**Background**

A builder of assembly and welding machines needs a hollow flange cam indexer. It turns the steady rotation of an input shaft into exact steps of a flange at right angles to it. A dial with fixtures is bolted to the flange, and cables pass through the middle. The unit hangs on an upright frame, with the output axis horizontal and the input shaft below it.

**Goals**

- Twelve stops per output turn and one input turn per step. At 50 steps a minute, the dial rests for at least 0.25 s.
- 1,200 N m peak at the dial, either way, moving or at rest. The reducer gives at most 280 N m.
- Each stop within 40 arcseconds of true, with no free play at rest.
- At the dial seat: 14.8 kN thrust toward the frame together with 11.9 kN radial load.
- A clear passage of 115 mm, where cables touch nothing that turns.
- Output seals and wearing parts on the output side renewable with the unit on its frame.
- Works cost below €6,500 at 120 units a year.

**Constraints**

- Frame, from the output axis: four M16 bolts, 175 mm above and 368 mm below, 175 mm to each side; two 16 mm dowels, 368 mm below, 130 mm to each side.
- Input axis: 230 mm below the output axis and 147 mm from the frame, in line with a shared drive shaft. Both ends 60 mm by 90 mm, for 18 mm keys to DIN 6885. 10.8 kN radial load at the middle of one end.
- Reducer bracket, either side: four M10 screws, 194 mm vertically by 132 mm, round a 160 mm opening.
- Dial: 230 mm centring recess, 6 mm deep, eight M12 screws and two 10 mm pins on a 250 mm circle.
- At most 330 mm deep from the frame, 770 mm over the shaft ends and 330 kg without oil.
- Indoors, with dust and weld spatter, two shifts a day. No oil drips; the stepping parts are enclosed.

---

**1. Spend three quarters of the input turn on moving**

One input turn at 50 rpm takes 1.2 s. I give 270° to the step and 90° to the rest, so the dial moves for 0.9 s and stands for 0.3 s.

A modified sine law starts and stops without a jump in acceleration. Its peak speed is 1.76 times the mean. The peak input torque is therefore 1,200 × 1.76 × 30/270 = 235 N m, which leaves 45 N m of the reducer's 280 N m for losses. Moving in 180° would give a longer rest but needs 352 N m before losses, more than the reducer has.

**2. Radial rollers on a tapered rib**

Parallel plate cams need parallel shafts, so they are out. A barrel cam suits crossed shafts, but its rollers stand parallel to the output axis and its rib has parallel flanks. Moving the shafts closer would not close the play.

I choose a globoidal cam with twelve radial rollers. At rest, two rollers straddle a rib that grows from about 28 mm thick at its tip to 42 mm at its root. Moving the cam toward the turret closes both gaps at once. The rib also locks the dial, with no brake or pin.

**3. A pitch radius that leaves both rib and core**

The shafts are 230 mm apart. With the rollers centred 162 mm from the output axis:

- Tangential force: 1,200 / 0.162 = 7.4 kN.
- Pressure angle at the pitch radius: tan⁻¹(162 × 0.196 / 68) = 25°. It rises to about 31° at the rollers' outer ends.
- Force on one roller: 7.4 / cos 25° = 8.2 kN.

At a radius of 140 mm, the same 52 mm rollers would leave a rib tip only 16 mm thick. At 180 mm, the groove floor would lie 31 mm from the cam's axis, inside its 37.5 mm bore radius. At 162 mm the hub keeps 11.5 mm round the bore at the waist. The keyway lies under the resting part of the rib, where there is more metal.

The force acts 15 mm outside the stud's seat. Bending in the 24 mm stud is 8,200 × 15 / 1,357 = 91 MPa.

**4. Set the mesh from outside**

Rollers sorted by size could take up the play, but every unit would need sorting and stripping. Instead, each input bearing sits in a sleeve bored 0.5 mm off centre. Closing 0.04 mm of total play takes 0.077 mm of centre distance, which is 9° of sleeve rotation. The cam's height then changes by only 0.006 mm.

A collar inside the housing takes the thrust. A threaded ring in each sleeve sets the bearing preload. Both have rims that a hook spanner reaches from outside while the reducer's bracket is off, and the 150 mm sleeves fit the bracket's 160 mm opening.

The shaft is 42CrMo4. Taking the support at the bearing seat's inner edge, the 10.8 kN side load gives 10,800 × (300 − 146) / 26,960 = 62 MPa in the 65 mm seat.

**5. One output bearing, in a carrier that leaves by the front**

Two bearings, one on each side of the rollers, would resist tilt well. But their preload would run through the whole housing, and the rear one would have to slide apart whenever the turret came out.

A single crossed roller bearing, 250 × 310 × 25 mm, takes thrust, radial load and tilt. The dial load tilts it with 11.9 kN × 54.5 mm = 649 N m, and the roller's side force with 7.41 kN × 88.5 mm = 656 N m. The roller's push along the output axis adds 3.45 kN × 162 mm = 559 N m. It is bought preloaded, because the sleeves cannot remove play here.

Its retainer fits a 360 mm housing bore. The roller ring is 352 mm across and passes through. With the dial off, the retainer, turret and followers come forward together.

Thrust toward the frame passes through the clamp ring's twelve M8 screws. With the roller's push it is (14.8 + 3.45) / 12 = 1.5 kN each. The tilting moments reach 649 + √(656² + 559²) = 1,511 N m if the radial load acts in the worst direction. They add 4 × 1,511 / (12 × 0.328) = 1,540 N on the worst screw. Preload at 15 N m is about 9 kN.

**6. A passage that stands still, in a unit that holds oil**

A fixed tube with a 130 mm bore runs from the base cover to 0.5 mm short of the flange's spigot end. Cables lie against it, not against the turret.

The oil level is 70 mm below the output axis, so the cam is submerged. The output bearing and the lip on the tube dip in the oil too. Lip seals close the turning gaps, O-rings and a gasket the still ones. Both output seals are pressed in from the front.

**7. Processes for 120 a year**

- **Housing:** grey iron GJL-300, sand cast with cores, stress relieved and machined. A welded box would need many plates and the same boring. The cored room keeps the mass down, but needs openings for core prints and stock on machined faces.
- **Cam:** 42CrMo4, turned, with its track milled in one set-up and then nitrided. Nitriding hardly moves the flanks, so profile grinding is left out to serve the cost aim. The root needs a 4 mm fillet for a ball cutter.
- **Turret:** 42CrMo4, turned. The bearing seat is ground first, and the follower holes are then reamed from it in one setting.
- **Shaft:** 42CrMo4, turned, keyways milled, seats ground.
- **Flange, retainer, clamp ring, sleeves, preload rings and tube:** C45, turned. Only the flange's and tube's seal tracks are hardened.
- **Base cover:** S355, turned.
- **Access cover, shim and gasket:** laser cut from stock thicknesses.

**8. Bought parts**

- Two taper roller bearings 33113 and one crossed roller bearing
- Twelve grooved-stud cam followers, 52 × 24 mm
- Four lip seals and nine O-rings
- Two KM15 lock nuts with tab washers, and two keys
- Screws, diamond pin, breather, sight glass and magnetic drain plug

**9. Order of assembly**

1. Pass both sleeves through the base opening and push them outward into their seats. Pass in the cam, then push the keyed shaft through it.
2. Add tab washers, nuts, bearings, preload rings and input seals from each side.
3. Fit the base cover with its tube.
4. On the bench, fit the followers to the turret. Clamp the bearing in its retainer, place both on the turret, press in the output seal and screw on the flange.
5. With the cam at rest position, lower this unit onto the height shim so that two rollers straddle the rib. Screw it down and press in the tube seal.
6. Set preload with the rings, centre the cam with the nuts and close the play with the sleeves. Lock each.
7. Fit gasket, access cover, oil fittings and drive key.

**10. Check against the brief**

| Target | Verdict |
|---|---|
| 12 stops, one turn per step, 0.25 s rest | Met: 0.3 s |
| 1,200 N m with a 280 N m reducer | To be tested: 235 N m before losses leaves 45 N m for them. Life of followers and cam flanks to be tested too |
| 40 arcseconds | To be tested. The follower holes may use 0.0175 / 162 = 22 arcseconds; cam and bearing errors add to it |
| No free play at rest | To be tested after setting |
| 14.8 kN and 11.9 kN at the dial | To be tested; bearing life must be confirmed with its supplier |
| 10.8 kN on a shaft end | To be tested for bearing life; the shaft itself sees 62 MPa before the notch at the bearing shoulder, so its fatigue must be worked out |
| 115 mm still passage | Met: 130 mm |
| Service on the frame | Met for followers, output bearing and output seals |
| €6,500 | Not costed; the milled cam track, plain C45 rings and laser-cut plates serve it |
| Frame, shaft, bracket and dial interfaces | Met. Frame: M16 holes 175 mm above, 368 mm below and 175 mm to each side; 16 mm dowel holes 368 mm below, 130 mm to each side. Shaft: 230 mm below, 147 mm from the frame, ends 60 × 90 mm with 18 mm keyways. Bracket: four M10, 194 × 132 mm. Dial: spigot 230 × 5 mm, eight M12 and two 10 mm pin holes on 250 mm |
| 330 mm deep, 770 mm wide | Met: 295 and 690 mm |
| 330 kg | Met: 287 kg |
| No drips | To be tested |
| Enclosed stepping parts | Met; dial and shaft ends need the machine's guards |
| Dust and weld spatter, two shifts a day | Not shown: no spatter shield is in the model yet. It must be drawn for the output seals and breather, and seal life worked out with the supplier |

Trade-offs I accept:

- The unground cam track means that every cam must be measured, and so must every turret's hole pattern.
- The fixed tube blocks the cam's way out to the front, so renewing the cam takes the unit off its frame.
- Follower service needs the oil drained and the dial removed.
- The drive should start and stop only while the dial rests, and jam protection must sit in the reducer. Both stay open until the buyer confirms them.

design.py (build123d, millimetres) builds the pieces and their assembly, and ends with product, the parts list, where each made piece names the folder of its shop programs. Its other words: bodies: what moves as one, the first standing still; joins: how the copies of a body hold; joints: a tree, each at 0 in the pose drawn; followers: pushed along until they touch; order: each copy with the way it comes from, and how far; show: about six seconds of the product at work; stands: false if it is held, hung or bolted down; mounted: what a wall, door or bench holds; pushed: stays until it is moved on; part_of: the larger machine; carries: the load of its use; yearly: how many are made in a year; spec: the ratings, loads, sizes and flows of such a product; fills: oil, gas, sand, potting or vacuum in a vessel, not drawn; tolerances: datums, sizes and fits that matter, by piece. Part 1 of 2:

FILE: design.py
"""Hollow flange cam indexer, size 230: a globoidal cam steps a hollow turret through 12 stops."""
from math import atan2, cos, degrees, hypot, pi, radians, sin

from build123d import *


# Heights (_H) run from the base along the output axis, Z; the cam lies toward +X and its shaft along Y.
CENTRES, INPUT_H = 230, 147

# Fits, O-ring grooves and screw holes
TIGHT, SLIP, GAP, EDGE, LEAD_IN = 0.02, 0.04, 0.5, 1, 2
STUD_GRIP, DOWEL_GRIP, CASE_GRIP, LIP_GRIP = 0.035, 0.025, 0.2, 0.8  # studs r6, dowel p6, lip seals' cases and lips
CORD, GROOVE_W, GROOVE_DEPTH = 3, 4, 2.4
ORINGS = {"Sleeve": 145, "Ring": 105, "Turret": 230, "Nose": 175, "Retainer": 355, "Cover": 350, "Tube": 150}  # bores
PITCH = {6: 1, 8: 1.25, 10: 1.5, 12: 1.75}
TAP_DRILL = {6: 5, 8: 6.8, 10: 8.5, 12: 10.2}
TAP_DEPTH, RUN_OUT = {8: 15, 10: 19}, 3  # run-out in pitches
CLEARANCE, HEAD_D, JACK_D = {8: 9, 10: 11}, {8: 13, 10: 16}, 10
COUNTERBORE, SINK, COUNTERSINK = {8: 15, 10: 18}, {8: 9, 10: 12.5}, 18

# Housing
DRUM, DRUM_CORNERS_D, CORNER_R = 415, 445, 160
BAND, BAND_H, TOP_H, DRAFT = 440, 190, 270, 1
BOX_START, BOX_END, BOX_H, BOW_R, BOX_EDGE_R, BLEND_R = 100, 345, 247, 300, 12, 5
BOX_W = 440
FOOT_T, FOOT_REACH, FOOT_START, FOOT_CHAMFER = 30, 210, 111, 30
TOE_END, TOE_CHAMFER = 390, (25, 20)
BRACKET_HOLES, BRACKET_DEPTH = (194, 132), 18
FOOT_HOLE_D, FOOT_HOLES = 18, [(x, y) for x in (-175, 368) for y in (-175, 175)]  # for M16
FOOT_PIN_D, FOOT_PINS = 16, [(FOOT_HOLES[-1][0], y) for y in (-130, 130)]  # H7, for dowels into the frame
ROOM_R, ROOM_END, FLOOR_H, DECK_H, ROOM_FILLET = 190, 306, 18, 205, 8
TUNNEL_R, BOSS_R, BOSS_Y, LAND_R, LAND_H = 86, 95, 140, 215, 40
WINDOW, WINDOW_H, WINDOW_R = (106, 270), 125, 20
EYES = [(-217, 0, 222), (-206, 0, 78)]  # for DIN 580 lifting eyes, one each side of the centre of mass
EYE_D, EYE_DEPTH, EYE_SEAT_D, EYE_BOSS = 12, 22, 32, (40, 38)
PORT_D, PORT_PITCH, PORT_DRILL, PORT_SEAT_D, PLUG_L = 20.96, 1.814, 19, 30, 12  # ISO 228 G1/2
OIL_LEVEL, VENT_ANGLE, PORT_H, PORT_SINK = 70, 35, 70, 1.5  # the oil wets the tube seal's lip; both ports lie clear of the rollers
PORTS = {"Vent": Plane.YZ.rotated((0, 0, 180 - VENT_ANGLE)) * Pos(0, PORT_H, DRUM_CORNERS_D / 2 - PORT_SINK),  # also the filler
         "Sight glass": Pos(OIL_LEVEL, DRUM / 2 - PORT_SINK, PORT_H) * Rot(-90, 0, 0)}

# Cam and followers
STOPS, INDEX_ANGLE = 12, 270
STEP = 360 / STOPS
PITCH_R, ROLLER_D, ROLLER_W = 162, 52, 24
STUD_D, STUD_L, COLLAR_D, COLLAR_T, NECK_D, NECK_W, NECK_R = 24, 40, 34, 3, 20, 9, 125
STUD_SEAT_R = PITCH_R - ROLLER_W / 2 - COLLAR_T
SPOT_D, STUD_HOLE_L, SET_SCREW, SET_SCREWS = 36, 52, (8, 20), (2 * NECK_R, STOPS, STEP / 2)
STUD_POSITION = 0.035  # zone of the stud holes about the bearing seat; it sets the accuracy of the stops
CAM_D, CAM_L, CAM_BORE = 160, 150, 75
TIP_R, ROOT_R, ROOT_FILLET = 153, 181, 4  # the rib's tip and root lie so far from the output axis
RIB_WRAP, RIB_STEP = 240, 3  # degrees to each side of mid-dwell, and between sections
FLANK_PLAY, ENTRY_RELIEF, ENTRY_ANGLE = 0.005, 0.4, 25  # the eccentric sleeves take up the play
# The flanks bear up to these input angles and then fall away. At mid-index the two outer rollers hold the turret, and the one in the groove is free.
OUTER_BEARS, INNER_BEARS = 190, 174

# Input shaft
END_D, JOURNAL_D = 60, 65  # keyed shaft 60
END_L, JOURNAL_Y, SHOULDER_D, SHOULDER_Y, THREAD_Y, CAM_SEAT_Y = 90, 255, 72, 146, 95, 67
TRACK_D, TRACK_Y = 64.85, 182  # h11 for the seal, so that the bearing slides over it without scoring
SHAFT_Y = JOURNAL_Y + END_L
DRIVE_KEY, DRIVE_KEY_DEPTH, KEYWAY_Y = (80, 18, 11), 7, JOURNAL_Y + 4  # DIN 6885 A
CAM_KEY, CAM_KEY_DEPTH, HUB_KEY_DEPTH = (110, 20, 12), 7.5, 4.9  # DIN 6885 A
NUT_D, NUT_T, NUT_SLOT, WASHER_T = 98, 13, 3.5, 1.5  # KM15 and MB15
TAB_W, TAB_R = 8, 34
CAM_SEAT_D, RELIEF_D, RELIEF_Y = CAM_BORE - 0.02, 72, 72
FINE_PITCH = 2  # of M75 and M120
TAPER_D, TAPER_W, CUP_W, CUP_BORES = 110, 34, 26.5, (90, 103)  # ISO 355 33113
CUP_Y = SHOULDER_Y + TAPER_W
KEYWAYS = {  # from, to, width, floor from the axis
    "open keyway": (KEYWAY_Y, SHAFT_Y + DRIVE_KEY[1] / 2, DRIVE_KEY[1], END_D / 2 - DRIVE_KEY_DEPTH),
    "drive key seat": (-KEYWAY_Y - DRIVE_KEY[0], -KEYWAY_Y, DRIVE_KEY[1], END_D / 2 - DRIVE_KEY_DEPTH),
    "cam key seat": (-CAM_KEY[0] / 2, CAM_KEY[0] / 2, CAM_KEY[1], CAM_BORE / 2 - CAM_KEY_DEPTH),
    "near tab slot": (CAM_SEAT_Y + EDGE, SHOULDER_Y + TAB_W, TAB_W, TAB_R - GAP),
    "far tab slot": (-SHOULDER_Y - TAB_W, -CAM_SEAT_Y - EDGE, TAB_W, TAB_R - GAP),
}

# Eccentric sleeves and preload rings; _Z and _L run inward from the side of the cam box
SLEEVE_D, RING_D, INPUT_SEAL = 150, 120, (JOURNAL_D, 90, 10)  # seal DIN 3760
ECCENTRIC, SLEEVE_L, SLEEVE_COLLAR_D, SLEEVE_COLLAR_Z, SLEEVE_ORING_Z = 0.5, 86, 160, 76, 66
THREAD_L, SOCKET_L, RING_RELIEF = 20, 28, (117, RING_D + GAP, -4, 0)
RING_L = BOX_W / 2 - CUP_Y
RING_BORE, RING_NOSE_BORE, RING_NOSE_L, RING_ORING_Z = 68, 96, 5, 34
RIM = 15  # the sleeve stands so far out of the housing, and the ring out of the sleeve
PIN_HOLES, PIN_HOLE_D, PIN_HOLE_L = 6, 8, 7  # round each rim, for a DIN 1810 B hook spanner
LOCK_SCREW, LOCK_Z, RING_SCREW = (12, 20), 18, (6, 12)

# Output
FLANGE_D, FLANGE_H, SPIGOT_D, SPIGOT_H = 275, 290, 230, 295
RETAINER_D, RETAINER_H = 370, 275
BEARING_BORE, BEARING_D, BEARING_W, BEARING_H = 250, 310, 25, 223  # crossed roller ring
BEARING_TOP, RACE_D = BEARING_H + BEARING_W, (BEARING_BORE + BEARING_D) / 2
BEARING_SEAT_D = BEARING_BORE + 0.01  # ground to suit the measured bore; a tighter seat overloads the preloaded rollers
NIP = 0.04  # the flange's rim is ground to squeeze the measured inner ring so far
CLAMP_H = BEARING_TOP - NIP
INNER_SHOULDER_D, OUTER_SHOULDER_D, RETAINER_SEAT_H, SHIM_T = 266, 290, 254, 0.5
RETAINER_SPIGOT_D, RETAINER_FLANGE_D = 360, 410  # the turret and its rollers pass the spigot's bore; the flange is sunk in the band
CLAMP_RING_D, CLAMP_RING_T, CLAMP_RING_CHAMFER, CLAMP_SCREWS = 352, 18, 3, (328, 12, 15)
TURRET_D, TURRET_T, TURRET_BORE, TURRET_ROOM_D, TURRET_ROOM_H, NOSE_H = 298, 64, 164, 200, 200, 254
TURRET_H = INPUT_H - TURRET_T / 2
DIAL_SCREWS, DIAL_PINS, DIAL_PIN_D, DIAL_DEPTH = (250, 8, 22.5), (250, 2, 0), 10, 20
FLANGE_SCREWS, RETAINER_SCREWS, RETAINER_ORING_H = (205, 12, 15), (388, 12, 15), 244
DOWELS, DOWEL_D, DOWEL_L, DOWEL_DEPTH = (FLANGE_SCREWS[0], 1, 0), 12, 20, 21
DIAMOND_D, DIAMOND_H, DIAMOND = 11.99, 12, (9, 18)  # the dowel's head, g6, and its rhombus

# Centre tube and covers
TUBE_BORE, TUBE_D, TUBE_SEAT_D, TUBE_COLLAR_D, TUBE_GRIP = 130, 150, 155, 162, 0.09
OUTPUT_SEAL, TUBE_SEAL = (FLANGE_D, 310, 16), (TUBE_D, 180, 15)  # lip seals of DIN 3760's form
INPUT_LEAD, OUTPUT_LEAD, TUBE_LEAD = (61, 5), (264, 11), (143, 10)  # small end and length of the cones that open their lips
TUBE_TOP, TUBE_SEAL_H = SPIGOT_H - GAP, 284
OPENING_D, COVER_D, COVER_SCREWS = 355, 400, (378, 12, 15)
COVER_H, COVER_SEAT_H, COVER_ORING_H, COVER_TOP = 1, 14, 24, 37
PLATE, PLATE_T, PLATE_R, GASKET_T, GASKET_FITTED = (160, 330), 10, 15, 1, 0.8
PLATE_SCREWS = [(u, v) for u in (-66, 66) for v in (-150, -75, 0, 75, 150)] + [(0, -150), (0, 150)]
PLATE_SEAT_X, PLATE_TAP_DEPTH, DRAIN_AT = BOX_END - PLATE_T - GASKET_FITTED, 17, (-35, 0)

SHAFT_STEPS = [(END_D, SHAFT_Y, EDGE), (END_D, JOURNAL_Y), (INPUT_LEAD[0], JOURNAL_Y), (TRACK_D, JOURNAL_Y - INPUT_LEAD[1]),
               (TRACK_D, TRACK_Y), (JOURNAL_D + TIGHT, CUP_Y), (JOURNAL_D + TIGHT, SHOULDER_Y), (SHOULDER_D, SHOULDER_Y),
               (SHOULDER_D, THREAD_Y), (CAM_BORE, THREAD_Y - LEAD_IN), (CAM_BORE, RELIEF_Y)]
SLEEVE_STEPS = [(SLEEVE_D - SLIP, -RIM, GAP), (SLEEVE_D - SLIP, SLEEVE_COLLAR_Z), (SLEEVE_COLLAR_D, SLEEVE_COLLAR_Z), (SLEEVE_COLLAR_D, SLEEVE_L, EDGE)]
RING_OUTSIDE = [(RING_D, -2 * RIM, GAP), (RING_D, THREAD_L, EDGE), (TAPER_D - SLIP, THREAD_L), (TAPER_D - SLIP, RING_L, EDGE)]
RING_INSIDE = [(INPUT_SEAL[1], -2 * RIM, GAP), (INPUT_SEAL[1], INPUT_SEAL[2] - 2 * RIM), (RING_BORE, INPUT_SEAL[2] - 2 * RIM),
               (RING_BORE, RING_L - RING_NOSE_L), (RING_NOSE_BORE, RING_L - RING_NOSE_L), (RING_NOSE_BORE, RING_L)]
TURRET_OUTSIDE = [(TURRET_D, TURRET_H, LEAD_IN), (TURRET_D, TURRET_H + TURRET_T, LEAD_IN), (INNER_SHOULDER_D, TURRET_H + TURRET_T),
                  (INNER_SHOULDER_D, BEARING_H), (BEARING_SEAT_D, BEARING_H), (BEARING_SEAT_D, NOSE_H, EDGE)]
TURRET_INSIDE = [(TURRET_ROOM_D, TURRET_H, LEAD_IN), (TURRET_ROOM_D, TURRET_ROOM_H), (TURRET_BORE, TURRET_ROOM_H, LEAD_IN), (TURRET_BORE, NOSE_H, GAP)]
NOSE_GROOVES = [(ORINGS[name] + CORD - GROOVE_W, ORINGS[name] + CORD + GROOVE_W, NOSE_H - GROOVE_DEPTH, NOSE_H + 1) for name in ("Turret", "Nose")]
FLANGE_OUTSIDE = [(OUTPUT_LEAD[0], CLAMP_H), (FLANGE_D, BEARING_TOP + OUTPUT_LEAD[1]), (FLANGE_D, FLANGE_H, EDGE),
                  (SPIGOT_D, FLANGE_H), (SPIGOT_D, SPIGOT_H, GAP)]
FLANGE_INSIDE = [(BEARING_BORE + SLIP, CLAMP_H, GAP), (BEARING_BORE + SLIP, NOSE_H), (TURRET_BORE, NOSE_H), (TURRET_BORE, TUBE_SEAL_H - TUBE_SEAL[2]),
                 (TUBE_SEAL[1], TUBE_SEAL_H - TUBE_SEAL[2]), (TUBE_SEAL[1], SPIGOT_H, EDGE)]
RETAINER_OUTSIDE = [(RETAINER_SPIGOT_D - SLIP, BEARING_H + GAP, LEAD_IN), (RETAINER_SPIGOT_D - SLIP, RETAINER_SEAT_H),
                    (RETAINER_FLANGE_D, RETAINER_SEAT_H), (RETAINER_FLANGE_D, TOP_H, GAP), (RETAINER_D, TOP_H), (RETAINER_D, RETAINER_H, GAP)]
RETAINER_INSIDE = [(BEARING_D, BEARING_H + GAP, GAP), (BEARING_D, BEARING_TOP), (OUTER_SHOULDER_D, BEARING_TOP),
                   (OUTER_SHOULDER_D, RETAINER_H - OUTPUT_SEAL[2]), (OUTPUT_SEAL[1], RETAINER_H - OUTPUT_SEAL[2]), (OUTPUT_SEAL[1], RETAINER_H, EDGE)]
CLAMP_OUTSIDE = [(CLAMP_RING_D, BEARING_H - CLAMP_RING_T, CLAMP_RING_CHAMFER), (CLAMP_RING_D, BEARING_H, GAP)]
CLAMP_INSIDE = [(OUTER_SHOULDER_D, BEARING_H - CLAMP_RING_T, GAP), (OUTER_SHOULDER_D, BEARING_H, GAP)]
COVER_OUTSIDE = [(COVER_D, COVER_H, GAP), (COVER_D, COVER_SEAT_H), (OPENING_D - SLIP, COVER_SEAT_H), (OPENING_D - SLIP, COVER_TOP, LEAD_IN)]
COVER_INSIDE = [(TUBE_COLLAR_D + 2 * GAP, COVER_H), (TUBE_COLLAR_D + 2 * GAP, COVER_SEAT_H),
                (TUBE_SEAT_D, COVER_SEAT_H, EDGE), (TUBE_SEAT_D, COVER_TOP)]
TUBE_OUTSIDE = [(TUBE_COLLAR_D, COVER_H, GAP), (TUBE_COLLAR_D, COVER_SEAT_H), (TUBE_SEAT_D + TUBE_GRIP, COVER_SEAT_H),
                (TUBE_SEAT_D + TUBE_GRIP, COVER_TOP, EDGE), (TUBE_D, COVER_TOP), (TUBE_D, TUBE_TOP - TUBE_LEAD[1]), (TUBE_LEAD[0], TUBE_TOP)]
TUBE_INSIDE = [(TUBE_BORE, COVER_H, LEAD_IN), (TUBE_BORE, TUBE_TOP, LEAD_IN)]

UP = (Align.CENTER, Align.CENTER, Align.MIN)
DOWN = (Align.CENTER, Align.CENTER, Align.MAX)


def turned(*steps, mode=Mode.ADD):
    """Revolves an outline of (diameter, z) corners about Z; a third number chamfers that corner."""
    with BuildSketch(Plane.XZ) as section:
        Polygon(*[(d / 2, z) for d, z in chamfered(steps)], align=None)
    revolve(section.sketch.faces(), Axis.Z, mode=mode)


def chamfered(steps):
    """The plain (diameter, z) corners of such an outline."""
    corners = []
    for before, (d, z, *edge), after in zip([steps[-1], *steps], steps, [*steps[1:], steps[0]]):
        for other in (before, after) if edge else ():
            share = edge[0] / hypot((other[0] - d) / 2, other[1] - z)
            corners.append((d + (other[0] - d) * share, z + (other[1] - z) * share))
        corners += [] if edge else [(d, z)]
    return corners


def hoop(bore, outside, z0, z1):
    return (bore, z0), (outside, z0), (outside, z1), (bore, z1)


def groove(*sizes):
    turned(*hoop(*sizes), mode=Mode.SUBTRACT)


def oring_groove(d, z):
    """Floor, outside, start and end of the groove in a spigot."""
    return d - 2 * GROOVE_DEPTH, d + GAP, z - GROOVE_W / 2, z + GROOVE_W / 2


def circle(pattern, z=0):
    """The places of a hole circle."""
    d, count, start = pattern
    return [(p.position.X, p.position.Y, z) for p in PolarLocations(d / 2, count, start).local_locations]


def jacking_holes(screws, z=0):
    """Two M10 holes on a screw circle, to lift the piece and press it off its seat"""
    return circle((screws[0], 2, 90), z)


def tapped(size, depth):
    Hole(size / 2, depth)
    Hole(TAP_DRILL[size] / 2, depth + RUN_OUT * PITCH[size])


def lead_in(d):
    """A cone at the mouth of a bore, which eases the O-ring in"""
    Cone(d / 2, d / 2 + EDGE, LEAD_IN, align=DOWN, mode=Mode.SUBTRACT)


def side_face(side, h=INPUT_H):
    """A side of the cam box, centred on the input and looking outward."""
    return Plane((CENTRES, side * BOX_W / 2, h), x_dir=(1, 0, 0), z_dir=(0, side, 0))


def end_face(x):
    """The cam box's end, centred on the window and looking outward."""
    return Plane((x, 0, WINDOW_H), x_dir=(0, 0, 1), z_dir=(1, 0, 0))


def housing_body():
    with BuildPart() as body:
        with BuildSketch() as plan:  # drum, blended into the cam box
            RectangleRounded(DRUM, DRUM, CORNER_R)
            Circle(DRUM_CORNERS_D / 2, mode=Mode.INTERSECT)
            Rectangle(BOX_START, DRUM, align=(Align.MIN, Align.CENTER))
            with Locations((BOX_START, 0)):
                Rectangle(BOX_END - BOX_START, BOX_W, align=(Align.MIN, Align.CENTER))
            fillet([plan.vertices().sort_by_distance((BOX_START, side * DRUM / 2))[0] for side in (-1, 1)], BLEND_R)
        extrude(amount=BAND_H)
        with BuildSketch(Plane.XZ) as box:  # cam box with its bowed wall
            with Locations((BOX_START, 0)):
                Rectangle(BOX_END - BOX_START, TOP_H, align=Align.MIN)
            with Locations((CENTRES, BOX_H - BOW_R)):
                Circle(BOW_R, mode=Mode.INTERSECT)
            fillet(box.vertices().sort_by(Axis.Y)[-2:], BOX_EDGE_R)
        extrude(amount=BOX_W / 2, both=True)
        with BuildSketch(Plane.XY.offset(BAND_H)):  # band round the output bearing
            RectangleRounded(BAND, BAND, CORNER_R)
        extrude(amount=TOP_H - BAND_H, taper=DRAFT)  # drafted
        with BuildSketch():  # feet
            corner, root = FOOT_REACH - FOOT_CHAMFER, FOOT_REACH - FOOT_START
            Polygon((-root, 0), (0, root), (-FOOT_START, FOOT_REACH), (-corner, FOOT_REACH),
                    (-FOOT_REACH, corner), (-FOOT_REACH, FOOT_START), align=None)
            Polygon((BOX_END, 0), (TOE_END, 0), (TOE_END, FOOT_REACH - TOE_CHAMFER[1]),
                    (TOE_END - TOE_CHAMFER[0], FOOT_REACH), (BOX_END, FOOT_REACH), align=None)
            mirror(about=Plane.XZ)
        extrude(amount=FOOT_T, dir=(0, 0, 1))
    return body.part


def housing_room():
    with BuildPart() as room:  # the cored oil room
        with BuildSketch(Plane.XY.offset(FLOOR_H)):
            Circle(ROOM_R)
            Rectangle(ROOM_END, 2 * ROOM_R, align=(Align.MIN, Align.CENTER))
        extrude(amount=DECK_H - FLOOR_H)
        Cylinder(LAND_R, LAND_H, align=UP, mode=Mode.SUBTRACT)  # land of the base cover
        fillet(room.edges(), ROOM_FILLET)
        with Locations(side_face(-1), side_face(1)):  # bosses of the sleeves
            Cylinder(BOSS_R, BOX_W / 2 - BOSS_Y, align=DOWN, mode=Mode.SUBTRACT)
        with Locations(Plane(EYES[1], z_dir=(1, 0, 0))):  # boss of the rear lifting eye
            Cylinder(EYE_BOSS[0] / 2, EYE_BOSS[1], align=UP, mode=Mode.SUBTRACT)
        with BuildSketch(Plane.XY.offset(INPUT_H)) as tunnel, Locations((CENTRES, 0)):  # room for the cam
            Rectangle(TUNNEL_R, 2 * BOSS_Y - ROOM_FILLET, align=(Align.MAX, Align.CENTER))
            fillet(tunnel.vertices().group_by(Axis.X)[0], ROOM_FILLET)
        revolve(axis=Axis((CENTRES, 0, INPUT_H), (0, 1, 0)))
    return room.part


def make_housing():
    body, room = housing_body(), housing_room()
    with BuildPart() as housing:
        add(body)
        add(room, mode=Mode.SUBTRACT)
        with Locations((0, 0, TOP_H)):  # seat of the retainer, and opening for the turret
            CounterBoreHole(RETAINER_SPIGOT_D / 2, RETAINER_FLANGE_D / 2 + GAP, TOP_H - RETAINER_SEAT_H + SHIM_T, TOP_H - BAND_H)
        with Locations((0, 0, RETAINER_SEAT_H - SHIM_T)):
            lead_in(RETAINER_SPIGOT_D)
        with Locations(*circle(RETAINER_SCREWS, RETAINER_SEAT_H - SHIM_T)):
            tapped(8, TAP_DEPTH[8])
        Hole(COVER_D / 2 + GAP, COVER_SEAT_H)  # opening for cam and sleeves
        Hole(OPENING_D / 2, LAND_H)
        with Locations(Pos(0, 0, COVER_SEAT_H) * Rot(180, 0, 0)):
            lead_in(OPENING_D)
        with Locations(*circle(COVER_SCREWS, COVER_SEAT_H)):
            tapped(8, TAP_DEPTH[8])
        with Locations(*FOOT_HOLES):
            Hole(FOOT_HOLE_D / 2, FOOT_T)
        with Locations(*FOOT_PINS):
            Hole(FOOT_PIN_D / 2, FOOT_T)
        with Locations(*[side_face(side, INPUT_H + ECCENTRIC) for side in (-1, 1)]):  # sleeve seats
            Hole(SLEEVE_D / 2, SLEEVE_L)
            with Locations((0, 0, -SLEEVE_COLLAR_Z)):  # faced from behind for the collars
                Cylinder(SLEEVE_COLLAR_D / 2 + EDGE, SLEEVE_L, align=DOWN, mode=Mode.SUBTRACT)
                with Locations(Rot(180, 0, 0)):
                    lead_in(SLEEVE_D)
        with Locations(side_face(-1), side_face(1)), GridLocations(*BRACKET_HOLES, 2, 2):
            tapped(10, BRACKET_DEPTH)  # for the reducer's bracket
        with BuildSketch(end_face(BOX_END)):  # access window
            RectangleRounded(*WINDOW, WINDOW_R)
        extrude(amount=ROOM_END - BOX_END, mode=Mode.SUBTRACT)
        with BuildSketch(end_face(BOX_END)):
            RectangleRounded(PLATE[0] + 2 * GAP, PLATE[1] + 2 * GAP, PLATE_R + GAP)
        extrude(amount=PLATE_SEAT_X - BOX_END, mode=Mode.SUBTRACT)
        with Locations(end_face(PLATE_SEAT_X)), Locations(*PLATE_SCREWS):
            tapped(8, PLATE_TAP_DEPTH)
        with Locations(*[(CENTRES, side * (BOX_W / 2 - LOCK_Z), BOX_H) for side in (-1, 1)]):
            Hole(LOCK_SCREW[0] / 2, BOX_H - INPUT_H)  # the sleeves' set screws press square to the line of centres
        with Locations(*[Plane(at, z_dir=(-1, 0, 0)) for at in EYES]):
            tapped(EYE_D, EYE_DEPTH)
            Cylinder(EYE_SEAT_D / 2, EYE_DEPTH, align=UP, mode=Mode.SUBTRACT)
        with Locations(*PORTS.values()):
            Hole(PORT_D / 2, DRUM_CORNERS_D / 2 - ROOM_R)
            Cylinder(PORT_SEAT_D / 2, PLUG_L, align=UP, mode=Mode.SUBTRACT)
    return housing.part


def turret_angle(cam_angle):
    """The modified sine law, in degrees from mid-dwell."""
    t = min(max((abs(cam_angle) - (360 - INDEX_ANGLE) / 2) / INDEX_ANGLE, 0), 1)
    if 1 / 8 < t < 7 / 8:
        rise = 2 + pi * t - 9 / 4 * sin((pi + 4 * pi * t) / 3)
    else:
        rise = 4 * round(t) + pi * t - sin(4 * pi * t) / 4
    return STEP * rise / (4 + pi) * (1 if cam_angle > 0 else -1)


def roller_axis(cam_angle, side, r):
    """A point of the roller's axis on one side of the rib, r from the output axis, as the cam sees it."""
    swing = radians(turret_angle(cam_angle) + side * STEP / 2)
    return Vector(CENTRES - r * cos(swing), 0, r * sin(swing)).rotate(Axis.Z, cam_angle)


def flank(angle, side, r):
    """(radius, z) at which that roller touches the rib in the cam's half plane at this angle."""
    bears = OUTER_BEARS if side * angle > 0 else INNER_BEARS
    cam_angle = angle
    for _ in range(8):
        relief = ENTRY_RELIEF * sin(pi / 2 * min(max((abs(cam_angle) - bears) / ENTRY_ANGLE, 0), 1)) ** 2
        centre = roller_axis(cam_angle, side, r)
        travel = roller_axis(cam_angle + 0.01, side, r) - centre
        normal = (roller_axis(cam_angle, side, r + 1) - centre).cross(travel).normalized()
        touch = centre + normal * side * (ROLLER_D / 2 + FLANK_PLAY + relief)
        seen = touch.rotate(Axis.Z, -angle)
        cam_angle -= degrees(atan2(seen.Y, seen.X))
    return Vector(seen.X, seen.Z)


def make_cam():
    radii = list(range(TIP_R - 9, ROOT_R + 3, 3))
    with BuildPart() as cam:  # right-hand globoidal cam, mid-dwell toward +X
        for k in range(round(2 * RIB_WRAP / RIB_STEP) + 1):
            angle = k * RIB_STEP - RIB_WRAP
            with BuildSketch(Plane.XZ.rotated((0, 0, angle))):
                with BuildLine():
                    low, high = [Edge.make_spline([flank(angle, side, r) for r in radii], parameters=radii) for side in (-1, 1)]
                    add([low, high])
                    Line(low @ 0, high @ 0)
                    Line(low @ 1, high @ 1)
                make_face()
        loft()
        for throat, mode in ((TIP_R, Mode.INTERSECT), (ROOT_R, Mode.ADD)):  # waisted outside, then the hub
            with BuildSketch(Plane.XZ):
                Rectangle(CAM_D / 2, CAM_L, align=(Align.MIN, Align.CENTER))
                with Locations((CENTRES, 0)):
                    Circle(throat, mode=Mode.SUBTRACT)
            revolve(axis=Axis.Z, mode=mode)
        hub = cam.faces().filter_by(GeomType.TORUS).sort_by(SortBy.AREA)[-1]
        fillet(hub.edges().filter_by(GeomType.BSPLINE), ROOT_FILLET)
        Hole(CAM_BORE / 2)
        Box(CAM_BORE / 2 + HUB_KEY_DEPTH, CAM_KEY[1], CAM_L, align=(Align.MIN, Align.CENTER, Align.CENTER), mode=Mode.SUBTRACT)
    return cam.part


def make_input_shaft():
    half = [(0, SHAFT_Y), *SHAFT_STEPS, (RELIEF_D, RELIEF_Y), (RELIEF_D, CAM_SEAT_Y), (CAM_SEAT_D, CAM_SEAT_Y)]
    with BuildPart() as shaft:
        turned(*half, *[(d, -z, *edge) for d, z, *edge in half[::-1]])
        for start, end, width, floor in KEYWAYS.values():
            with BuildSketch(Plane.YZ.offset(floor)), Locations((0, (start + end) / 2)):
                SlotOverall(end - start, width, rotation=90)
        extrude(amount=CAM_KEY[2], mode=Mode.SUBTRACT)
    return shaft.part


def rim_holes(d, z):
    """Drilled holes for the hook spanner's pin"""
    with PolarLocations(d / 2, PIN_HOLES), Locations(Pos(0, 0, z) * Rot(0, 90, 0)):
        Hole(PIN_HOLE_D / 2, PIN_HOLE_L)


def make_sleeve():
    with BuildPart() as sleeve:  # turns in a plain seat; the bearing's thrust holds its collar against the housing; M120 x 2 inside
        turned((0, -RIM), *SLEEVE_STEPS, (0, SLEEVE_L))
        groove(*oring_groove(SLEEVE_D, SLEEVE_ORING_Z))
        with Locations((0, ECCENTRIC, 0)):
            Hole(TAPER_D / 2)
            Hole(RING_D / 2, SOCKET_L)
            Cylinder((RING_D + GAP) / 2, RIM, align=DOWN, mode=Mode.SUBTRACT)
            with Locations((0, 0, SOCKET_L)):  # lead-in for the cup and the O-ring
                Cone(TAPER_D / 2 + EDGE, TAPER_D / 2, EDGE, align=UP, mode=Mode.SUBTRACT)
        rim_holes(SLEEVE_D, -RIM / 2)
        with Locations(Pos(0, -SLEEVE_D / 2, -RIM / 2) * Rot(90, 0, 0)):  # the ring's set screw, which also marks the thick side
            Hole(RING_SCREW[0] / 2, SLEEVE_D - RING_D)
    return sleeve.part


def make_preload_ring():
    with BuildPart() as ring:  # plain head, M120 x 2, and a nose that touches only the cup
        turned(*RING_OUTSIDE, *RING_INSIDE[::-1])
        groove(*RING_RELIEF)
        groove(*oring_groove(TAPER_D, RING_ORING_Z))
        rim_holes(RING_D, -1.5 * RIM)
    return ring.part


def follower_places():
    """The studs' seats round the turret, looking outward; two straddle the rib."""
    return [Rot(0, 0, (k + 0.5) * STEP) * Pos(STUD_SEAT_R, 0, INPUT_H) * Rot(0, 90, 0) for k in range(STOPS)]


def make_turret():
    with BuildPart() as turret:
        turned(*TURRET_OUTSIDE, *TURRET_INSIDE[::-1])
        for sizes in NOSE_GROOVES:
            groove(*sizes)
        with Locations(*follower_places()):
            Hole(STUD_D / 2, STUD_HOLE_L)
            Cylinder(SPOT_D / 2, COLLAR_T, align=UP, mode=Mode.SUBTRACT)
        with Locations(*circle(SET_SCREWS, TURRET_H)):
            Hole(SET_SCREW[0] / 2, TURRET_T / 2)
        with Locations(*circle(FLANGE_SCREWS, NOSE_H)):
            tapped(10, TAP_DEPTH[10])
        with Locations(*circle(DOWELS, NOSE_H)):
            Hole(DOWEL_D / 2, DOWEL_DEPTH)
    return turret.part


def make_flange():
    with BuildPart() as flange:
        turned(*FLANGE_OUTSIDE, *FLANGE_INSIDE[::-1])
        with Locations(*circle(FLANGE_SCREWS, SPIGOT_H)):
            CounterBoreHole(CLEARANCE[10] / 2, COUNTERBORE[10] / 2, SINK[10])
        with Locations(*circle(DOWELS, NOSE_H)):
            Hole(DOWEL_D / 2)
        with Locations(*jacking_holes(FLANGE_SCREWS, SPIGOT_H)):
            Hole(JACK_D / 2)
        with Locations(*circle(DIAL_SCREWS, FLANGE_H)):
            tapped(12, DIAL_DEPTH)
        with Locations(*circle(DIAL_PINS, FLANGE_H)):
            Hole(DIAL_PIN_D / 2, DIAL_DEPTH)
    return flange.part


def make_retainer():
    with BuildPart() as retainer:  # carries the bearing, and comes out to the front with turret and flange
        turned(*RETAINER_OUTSIDE, *RETAINER_INSIDE[::-1])
        groove(*oring_groove(RETAINER_SPIGOT_D, RETAINER_ORING_H))
        with Locations(*circle(RETAINER_SCREWS, TOP_H)):
            CounterBoreHole(CLEARANCE[8] / 2, COUNTERBORE[8] / 2, SINK[8])
        with Locations(*jacking_holes(RETAINER_SCREWS, TOP_H)):
            Hole(JACK_D / 2)
        with Locations(*circle(CLAMP_SCREWS, BEARING_H + GAP)):
            tapped(8, TAP_DEPTH[8])
    return retainer.part


def make_clamp_ring():
    with BuildPart() as ring:  # bears only on the outer ring, with a gap to the retainer
        turned(*CLAMP_OUTSIDE, *CLAMP_INSIDE[::-1])
        with Locations(Rot(180, 0, 0)), Locations(*circle(CLAMP_SCREWS, CLAMP_RING_T - BEARING_H)):
            CounterBoreHole(CLEARANCE[8] / 2, COUNTERBORE[8] / 2, SINK[8])
        with Locations(*jacking_holes(CLAMP_SCREWS, BEARING_H)):
            Hole(JACK_D / 2)
    return ring.part


def make_height_shim():
    with BuildPart() as shim:  # cut from the gauge of strip that brings the rollers level with the cam's axis
        turned(*hoop(RETAINER_SPIGOT_D + 2 * EDGE, RETAINER_FLANGE_D, 0, SHIM_T))
        with Locations(*circle(RETAINER_SCREWS), *jacking_holes(RETAINER_SCREWS)):
            Hole(CLEARANCE[JACK_D] / 2)
    return shim.part


def make_base_cover():
    with BuildPart() as cover:
        turned(*COVER_OUTSIDE, *COVER_INSIDE[::-1])
        groove(*oring_groove(OPENING_D, COVER_ORING_H))
        with Locations(Rot(180, 0, 0)), Locations(*circle(COVER_SCREWS, -COVER_H)):
            CounterBoreHole(CLEARANCE[8] / 2, COUNTERBORE[8] / 2, SINK[8])
        with Locations(*jacking_holes(COVER_SCREWS)):
            Hole(JACK_D / 2)
    return cover.part


def make_centre_tube():
    with BuildPart() as tube:  # stands still, so that cables don't chafe
        turned(*TUBE_OUTSIDE, *TUBE_INSIDE[::-1])
        groove(*oring_groove(TUBE_SEAT_D, COVER_ORING_H))
    return tube.part


def make_access_cover():
    with BuildPart() as cover:
        with BuildSketch():
            RectangleRounded(*PLATE, PLATE_R)
        extrude(amount=PLATE_T)
        with Locations((0, 0, PLATE_T)), Locations(*PLATE_SCREWS):
            CounterSinkHole(CLEARANCE[8] / 2, COUNTERSINK / 2, counter_sink_angle=90)
        with Locations(DRAIN_AT):  # G1/2
            Hole(PORT_D / 2)
    return cover.part


def make_gasket():
    with BuildPart() as gasket:
        with BuildSketch():
            RectangleRounded(*PLATE, PLATE_R)
            RectangleRounded(*WINDOW, WINDOW_R, mode=Mode.SUBTRACT)
            with Locations(*PLATE_SCREWS):
                Circle(CLEARANCE[8] / 2, mode=Mode.SUBTRACT)
        extrude(amount=GASKET_T)
    return gasket.part


# Bought parts
def make_round(*steps):
    with BuildPart() as part:
        turned(*steps)
    return part.part


def make_ring(bore, outside, width):
    return make_round((bore, 0, EDGE), (outside, 0, EDGE), (outside, width, EDGE), (bore, width, EDGE))


def make_taper_cone():
    """With its rollers and cage; the back face is on z = 0."""
    return make_round((JOURNAL_D, 0, EDGE), (CUP_BORES[0], 0), (CUP_BORES[1], TAPER_W - CUP_W), (CUP_BORES[0], TAPER_W), (JOURNAL_D, TAPER_W, EDGE))


def make_taper_cup():
    return make_round((CUP_BORES[1], TAPER_W - CUP_W), (TAPER_D, TAPER_W - CUP_W, EDGE), (TAPER_D, TAPER_W, EDGE), (CUP_BORES[0], TAPER_W))


def make_stud():
    shank, neck = STUD_D + STUD_GRIP, NECK_R - STUD_SEAT_R
    return make_round((0, -STUD_L), (shank, -STUD_L, EDGE), (shank, neck - NECK_W / 2), (NECK_D, neck - NECK_W / 2),
                      (NECK_D, neck + NECK_W / 2), (shank, neck + NECK_W / 2), (shank, 0), (COLLAR_D, 0),
                      (COLLAR_D, COLLAR_T + ROLLER_W), (0, COLLAR_T + ROLLER_W))


def make_dowel():
    d = DOWEL_D + DOWEL_GRIP
    with BuildPart() as pin:  # the flange centres on the nose, and this diamond head fixes only its angle; the puller thread vents the hole
        with BuildSketch():
            Polygon((DIAMOND[0] / 2, 0), (0, DIAMOND[1] / 2), (-DIAMOND[0] / 2, 0), (0, -DIAMOND[1] / 2))
        extrude(amount=DIAMOND_H)
        turned((0, 0), (DIAMOND_D, 0), (DIAMOND_D, DIAMOND_H, EDGE), (0, DIAMOND_H), mode=Mode.INTERSECT)
        turned((0, -DOWEL_L), (d, -DOWEL_L, EDGE), (d, 0), (0, 0))
        Hole(TAP_DRILL[6] / 2)
    return pin.part


def make_lip_seal(shaft, outside, width):
    """The closed face is on z = 0, and the lip looks toward the oil."""
    return make_round((shaft, 0), (outside + CASE_GRIP, 0), (outside + CASE_GRIP, width, GAP), (outside - 5, width), (outside - 5, 3),
                      (shaft + 6, 3), (shaft + 6, width - 1), (shaft + 2, width - 1), (shaft - LIP_GRIP, width - 3), (shaft + 2, 3), (shaft, 1))


def make_oring(bore):
    with BuildPart() as ring:
        Torus((bore + CORD) / 2, CORD / 2)
    return ring.part


def make_screw(size, length, key, *head):
    """A shank below z = 0, the (diameter, z) corners of its head, and a hexagon socket."""
    with BuildPart() as screw:
        turned((0, -length), (size, -length, 0.6), *head, (0, head[-1][1]))
        with BuildSketch(Plane.XY.offset(head[-1][1])):
            RegularPolygon(key / 2, 6, major_radius=False)
        extrude(amount=-0.7 * key, mode=Mode.SUBTRACT)
    return screw.part


def make_cap_screw(size, length):
    return make_screw(size, length, size - 2, (size, 0), (HEAD_D[size], 0), (HEAD_D[size], size, size / 10))


def make_set_screw(size, length):
    return make_screw(size, length, size / 2, (size, 0))


def make_oil_fitting(vent):
    with BuildPart() as fitting:  # G1/2 with a hexagon of 24: a breather with its cap, or a sight glass
        Cylinder(PORT_D / 2, PLUG_L, align=DOWN)
        with BuildSketch():
            RegularPolygon(12, 6, major_radius=False)
        extrude(amount=8)
        with Locations((0, 0, 8)):
            if vent:
                Cylinder(11, 12, align=UP)
                with Locations((0, 0, 4)):
                    Cylinder(1.5, 22, rotation=(90, 0, 0), mode=Mode.SUBTRACT)
            else:
                Hole(8, 1)
        with Locations((0, 0, -PLUG_L)):
            Hole(*((3, PLUG_L + 16) if vent else (8, PLUG_L + 4)))
    return fitting.part


def make_key(length, width, height, tight=0):
    with BuildPart() as key:
        with BuildSketch(Plane.YZ):
            SlotOverall(length, width + tight, rotation=90)
        extrude(amount=height)
    return key.part


def make_lock_nut():
    with BuildPart() as nut:
        turned((CAM_BORE, 0), (NUT_D, 0, EDGE), (NUT_D, NUT_T, EDGE), (CAM_BORE, NUT_T))
        with PolarLocations(NUT_D / 2, 4):
            Box(2 * NUT_SLOT, TAB_W, 2 * NUT_T, mode=Mode.SUBTRACT)
    return nut.part


def make_tab_washer():
    with BuildPart() as washer:  # one tab lies in the shaft's slot, one is bent into the nut's; no spare tabs
        turned(*hoop(CAM_BORE + GAP, NUT_D, 0, WASHER_T))
        with Locations((TAB_R, 0, 0)):
            Box(TAB_W, TAB_W - GAP, WASHER_T, align=(Align.MIN, Align.CENTER, Align.MIN))
        with Locations((NUT_D / 2 - NUT_SLOT, 0, 0)):
            Box(WASHER_T, TAB_W - GAP, NUT_T / 2, align=(Align.MIN, Align.CENTER, Align.MIN))
    return washer.part


# The base is bolted and dowelled to an upright face of the machine's frame, with the cam box below.
UPRIGHT = Pos(0, 0, TOE_END) * Rot(0, 90, 0)
INPUT_AT, OUTPUT_AT = [INPUT_H, 0, TOE_END - CENTRES], [FLANGE_H, 0, TOE_END]
ENDS = [Plane(INPUT_AT, x_dir=(0, 0, 1), z_dir=(0, side, 0)).location for side in (-1, 1)]
FOLLOWERS = [UPRIGHT * place for place in follower_places()]

if __name__ == "__main__":
    def around(pattern, h, piece):
        return [UPRIGHT * Pos(*at) * piece for at in circle(pattern, h)]

    def each(places, piece):
        return [place * piece for place in places]

    flip = Rot(180, 0, 0)
    inward = Pos(0, 0, BOX_W / 2) * flip
    sleeve_places = [Plane((INPUT_H + ECCENTRIC, side * BOX_W / 2, INPUT_AT[2]), x_dir=(0, 0, side), z_dir=(0, -side, 0)).location
                     for side in (-1, 1)]
    lock_places = [UPRIGHT * Pos(CENTRES, side * (BOX_W / 2 - LOCK_Z), INPUT_H + ECCENTRIC + (SLEEVE_D - SLIP) / 2 + LOCK_SCREW[1]) for side in (-1, 1)]
    ring_lock = Pos(0, ECCENTRIC - RING_D / 2 - RING_SCREW[1], -RIM / 2) * Rot(90, 0, 0)
    window = UPRIGHT * end_face(BOX_END).location
    assembly = Compound(children=[
        UPRIGHT * make_housing(),  # Housing-1
        ENDS[0] * make_cam(),  # Globoidal cam-1
        ENDS[0] * make_input_shaft(),  # Input shaft-1
        ENDS[0] * Pos(CAM_BORE / 2 - CAM_KEY_DEPTH, 0, 0) * make_key(*CAM_KEY),  # Cam key-1
        ENDS[1] * Pos(END_D / 2 - DRIVE_KEY_DEPTH, 0, KEYWAY_Y + DRIVE_KEY[0] / 2) * make_key(*DRIVE_KEY, TIGHT),  # Drive key-1
        *each(ENDS, Pos(0, 0, CAM_L / 2) * make_tab_washer()),  # Tab washer
        *each(ENDS, Pos(0, 0, CAM_L / 2 + WASHER_T) * make_lock_nut()),  # Lock nut
        *each(ENDS, Pos(0, 0, SHOULDER_Y) * make_taper_cone()),  # Input bearing cone
        *each(ENDS, Pos(0, 0, SHOULDER_Y) * make_taper_cup()),  # Input bearing cup
        *each(sleeve_places, make_sleeve()),  # Eccentric sleeve
        *each(sleeve_places, Pos(0, 0, SLEEVE_ORING_Z) * make_oring(ORINGS["Sleeve"])),  # Sleeve O-ring
        *each(lock_places, make_set_screw(*LOCK_SCREW)),  # Sleeve set screw
        *each(ENDS, inward * make_preload_ring()),  # Preload ring
        *each(ENDS, inward * Pos(0, 0, RING_ORING_Z) * make_oring(ORINGS["Ring"])),  # Ring O-ring
        *each(sleeve_places, ring_lock * make_set_screw(*RING_SCREW)),  # Ring set screw
        *each(ENDS, inward * Pos(0, 0, -2 * RIM) * make_lip_seal(*INPUT_SEAL)),  # Input seal
        UPRIGHT * make_turret(),  # Turret-1
        *each(FOLLOWERS, make_stud()),  # Follower stud
        *each(FOLLOWERS, Pos(0, 0, COLLAR_T) * make_ring(COLLAR_D, ROLLER_D, ROLLER_W)),  # Follower roller
        *around(SET_SCREWS, INPUT_H - NECK_D / 2 - SET_SCREW[1], flip * make_set_screw(*SET_SCREW)),  # Follower set screw
        UPRIGHT * Pos(0, 0, TUBE_SEAL_H) * flip * make_lip_seal(*TUBE_SEAL),  # Tube seal-1
        UPRIGHT * Pos(0, 0, NOSE_H - GROOVE_DEPTH / 2) * make_oring(ORINGS["Turret"]),  # Turret O-ring-1
        UPRIGHT * Pos(0, 0, NOSE_H - GROOVE_DEPTH / 2) * make_oring(ORINGS["Nose"]),  # Nose O-ring-1
        UPRIGHT * Pos(0, 0, RETAINER_SEAT_H - SHIM_T) * make_height_shim(),  # Height shim-1
        UPRIGHT * Pos(0, 0, BEARING_H) * make_ring(BEARING_BORE, RACE_D, BEARING_W),  # Output bearing inner ring-1
        UPRIGHT * Pos(0, 0, BEARING_H) * make_ring(RACE_D, BEARING_D, BEARING_W),  # Output bearing outer ring-1
        UPRIGHT * make_clamp_ring(),  # Clamp ring-1
        *around(CLAMP_SCREWS, BEARING_H - CLAMP_RING_T + SINK[8], flip * make_cap_screw(8, 20)),  # Clamp screw
        UPRIGHT * make_retainer(),  # Bearing retainer-1
        UPRIGHT * Pos(0, 0, RETAINER_ORING_H) * make_oring(ORINGS["Retainer"]),  # Retainer O-ring-1
        *around(RETAINER_SCREWS, TOP_H - SINK[8], make_cap_screw(8, 20)),  # Retainer screw
        UPRIGHT * Pos(0, 0, RETAINER_H) * flip * make_lip_seal(*OUTPUT_SEAL),  # Output seal-1
        UPRIGHT * make_flange(),  # Output flange-1
        *around(DOWELS, NOSE_H, make_dowel()),  # Dowel
        *around(FLANGE_SCREWS, SPIGOT_H - SINK[10], make_cap_screw(10, 45)),  # Flange screw
        UPRIGHT * make_base_cover(),  # Base cover-1
        UPRIGHT * Pos(0, 0, COVER_ORING_H) * make_oring(ORINGS["Cover"]),  # Cover O-ring-1
        *around(COVER_SCREWS, COVER_H + SINK[8], flip * make_cap_screw(8, 16)),  # Base screw
        UPRIGHT * make_centre_tube(),  # Centre tube-1
        UPRIGHT * Pos(0, 0, COVER_ORING_H) * make_oring(ORINGS["Tube"]),  # Tube O-ring-1
        window * Pos(0, 0, -PLATE_T - (GASKET_T + GASKET_FITTED) / 2) * make_gasket(),  # Gasket-1
        window * Pos(0, 0, -PLATE_T) * make_access_cover(),  # Access cover-1
        *each([window * Pos(*at) for at in PLATE_SCREWS], make_screw(8, 25, 5, (8, -4.96), (17.92, 0))),  # Access screw
        UPRIGHT * PORTS["Vent"] * make_oil_fitting(vent=True),  # Vent-1
        UPRIGHT * PORTS["Sight glass"] * make_oil_fitting(vent=False),  # Sight glass-1
        window * Pos(*DRAIN_AT) * make_screw(PORT_D, 10, 10, (PORT_D, 0)),  # Drain plug-1
    ])


def copies(count, *names):
    return [f"{name}-{k + 1}" for name in names for k in range(count)]


def thread(male, d, start, end, pitch=FINE_PITCH, y=0):
    return {"male": male, "d": d, "pitch": pitch, "from": [0, y, start], "to": [0, y, end]}


def made(folder, material, finish="steel", *threads):
    return {"folder": folder, "material": material, "finish": finish, "threads": threads}


def bought(name, material, finish="steel", *threads):
    return {"bought": name, "material": material, "finish": finish, "threads": threads}


def put(names, way, travel):
    return {"put": names, "from": way, "travel": travel}


def with_oring(copy, oring, way, travel):
    """Rolls the O-ring into its groove, then fits the two together."""
    return [{"group": copy, "steps": [{"put": [copy]}, put([oring], [-w for w in way], travel)]}, put(["@" + copy], way, travel)]


def sleeve_in(n, way):
    """Enters like the cam, and is pushed outward into its seat."""
    name = f"Eccentric sleeve-{n}"
    return [{"group": name, "steps": [{"put": [name]}, put([f"Sleeve O-ring-{n}"], way, 100)]},
            {"put": ["@" + name], "path": [[-w * CUP_Y for w in way], *CAM_PATH]}]


def input_end(n, way):
    return [put([f"Tab washer-{n}"], way, 290), put([f"Lock nut-{n}"], way, 290),
            put([f"Input bearing cone-{n}", f"Input bearing cup-{n}"], way, 220),
            *with_oring(f"Preload ring-{n}", f"Ring O-ring-{n}", way, 190), put([f"Input seal-{n}"], way, 130)]


CAM_PATH = [[(LAND_H + DECK_H) / 2 - INPUT_H, 0, 0], [0, 0, CENTRES], [-DECK_H - 10, 0, 0]]
FRONT, BASE, NEAR, FAR, ABOVE, BELOW = [1, 0, 0], [-1, 0, 0], [0, -1, 0], [0, 1, 0], [0, 0, 1], [0, 0, -1]
RADIALS = [list(Plane(place).z_dir) for place in FOLLOWERS]
STUDS, ROLLERS = copies(STOPS, "Follower stud"), copies(STOPS, "Follower roller")
BEARING_STEEL, PORT_THREAD = "bearing steel 100Cr6", thread(True, PORT_D, 0, -PLUG_L, PORT_PITCH)

product = {
    "name": "Hollow flange cam indexer",
    "yearly": 120,
    "pieces": {
        "Housing": made("housing", "cast iron GJL-300", "#bebeb4 paint"),
        "Globoidal cam": made("globoidal_cam", "alloy steel 42CrMo4"),
        "Input shaft": made("input_shaft", "alloy steel 42CrMo4"),
        "Eccentric sleeve": made("eccentric_sleeve", "steel C45", "steel", thread(False, RING_D, 0, THREAD_L, y=ECCENTRIC)),
        "Preload ring": made("preload_ring", "steel C45", "steel", thread(True, RING_D, 0, THREAD_L)),
        "Turret": made("turret", "alloy steel 42CrMo4"),
        "Output flange": made("output_flange", "steel C45"),
        "Bearing retainer": made("bearing_retainer", "steel C45"),
        "Height shim": made("height_shim", "spring steel"),
        "Clamp ring": made("clamp_ring", "steel C45"),
        "Base cover": made("base_cover", "structural steel S355"),
        "Centre tube": made("centre_tube", "steel C45"),
        "Access cover": made("access_cover", "mild steel S235", "#bebeb4 paint"),
        "Gasket": made("gasket", "rubber NBR", "black rubber"),
        **dict.fromkeys(["Input bearing cone", "Input bearing cup"], bought("taper roller bearing 33113, 65x110x34", BEARING_STEEL)),
        **dict.fromkeys(["Output bearing inner ring", "Output bearing outer ring"],
                        bought("crossed roller bearing 250x310x25, preloaded (CC0), class P5", BEARING_STEEL)),
        # The type sold for indexers, with a thicker stud than a stock KR52 and no nut
        **dict.fromkeys(["Follower stud", "Follower roller"], bought("needle bearing cam follower 52x24, grooved stud 24", BEARING_STEEL)),
        **{f"{name} seal": bought("steel-cased lip seal DIN 3760 {}x{}x{}".format(*size), "rubber NBR")
           for name, size in (("Input", INPUT_SEAL), ("Output", OUTPUT_SEAL), ("Tube", TUBE_SEAL))},
        **{f"{name} O-ring": {"bought": f"ORING {bore}x{CORD}", "material": "rubber NBR"} for name, bore in ORINGS.items()},
        "Cam key": bought("parallel key DIN 6885 A 20x12x110", "steel C45"),
        "Drive key": bought("parallel key DIN 6885 A 18x11x80", "steel C45"),
        "Lock nut": bought("slotted lock nut KM15, M75x2", "steel C45", "steel", thread(False, CAM_BORE, 0, NUT_T)),
        "Tab washer": bought("tab washer MB15", "steel DC01"),
        "Vent": bought("breather plug G1/2 with its sealing ring", "brass C360", "brass", PORT_THREAD),
        "Sight glass": bought("oil sight glass G1/2 with its sealing ring", "PA12", "clear", PORT_THREAD),
        "Drain plug": bought("magnetic taper socket plug DIN 906 R1/2, coated with thread sealant", "steel C45", "zinc steel",
                             thread(True, PORT_D, 0, -PLATE_T, PORT_PITCH)),
        **{f"{name} set screw": bought(f"brass-tipped set screw M{d}x{length}", "bolt steel 23MnB4", "blackened steel", thread(True, d, 0, -length, PITCH[d]))
           for name, (d, length) in (("Sleeve", LOCK_SCREW), ("Ring", RING_SCREW))},
        "Follower set screw": {"bought": "ISO4026 M8x20"},
        "Retainer screw": {"bought": "ISO4762 M8x20"},
        "Clamp screw": {"bought": "ISO4762 M8x20"},
        "Flange screw": {"bought": "ISO4762 M10x45"},
        "Base screw": {"bought": "ISO4762 M8x16"},
        "Access screw": {"bought": "ISO10642 M8x25"},
        "Dowel": bought("hardened diamond locating pin 12x32, tapped through M6", BEARING_STEEL),
    },
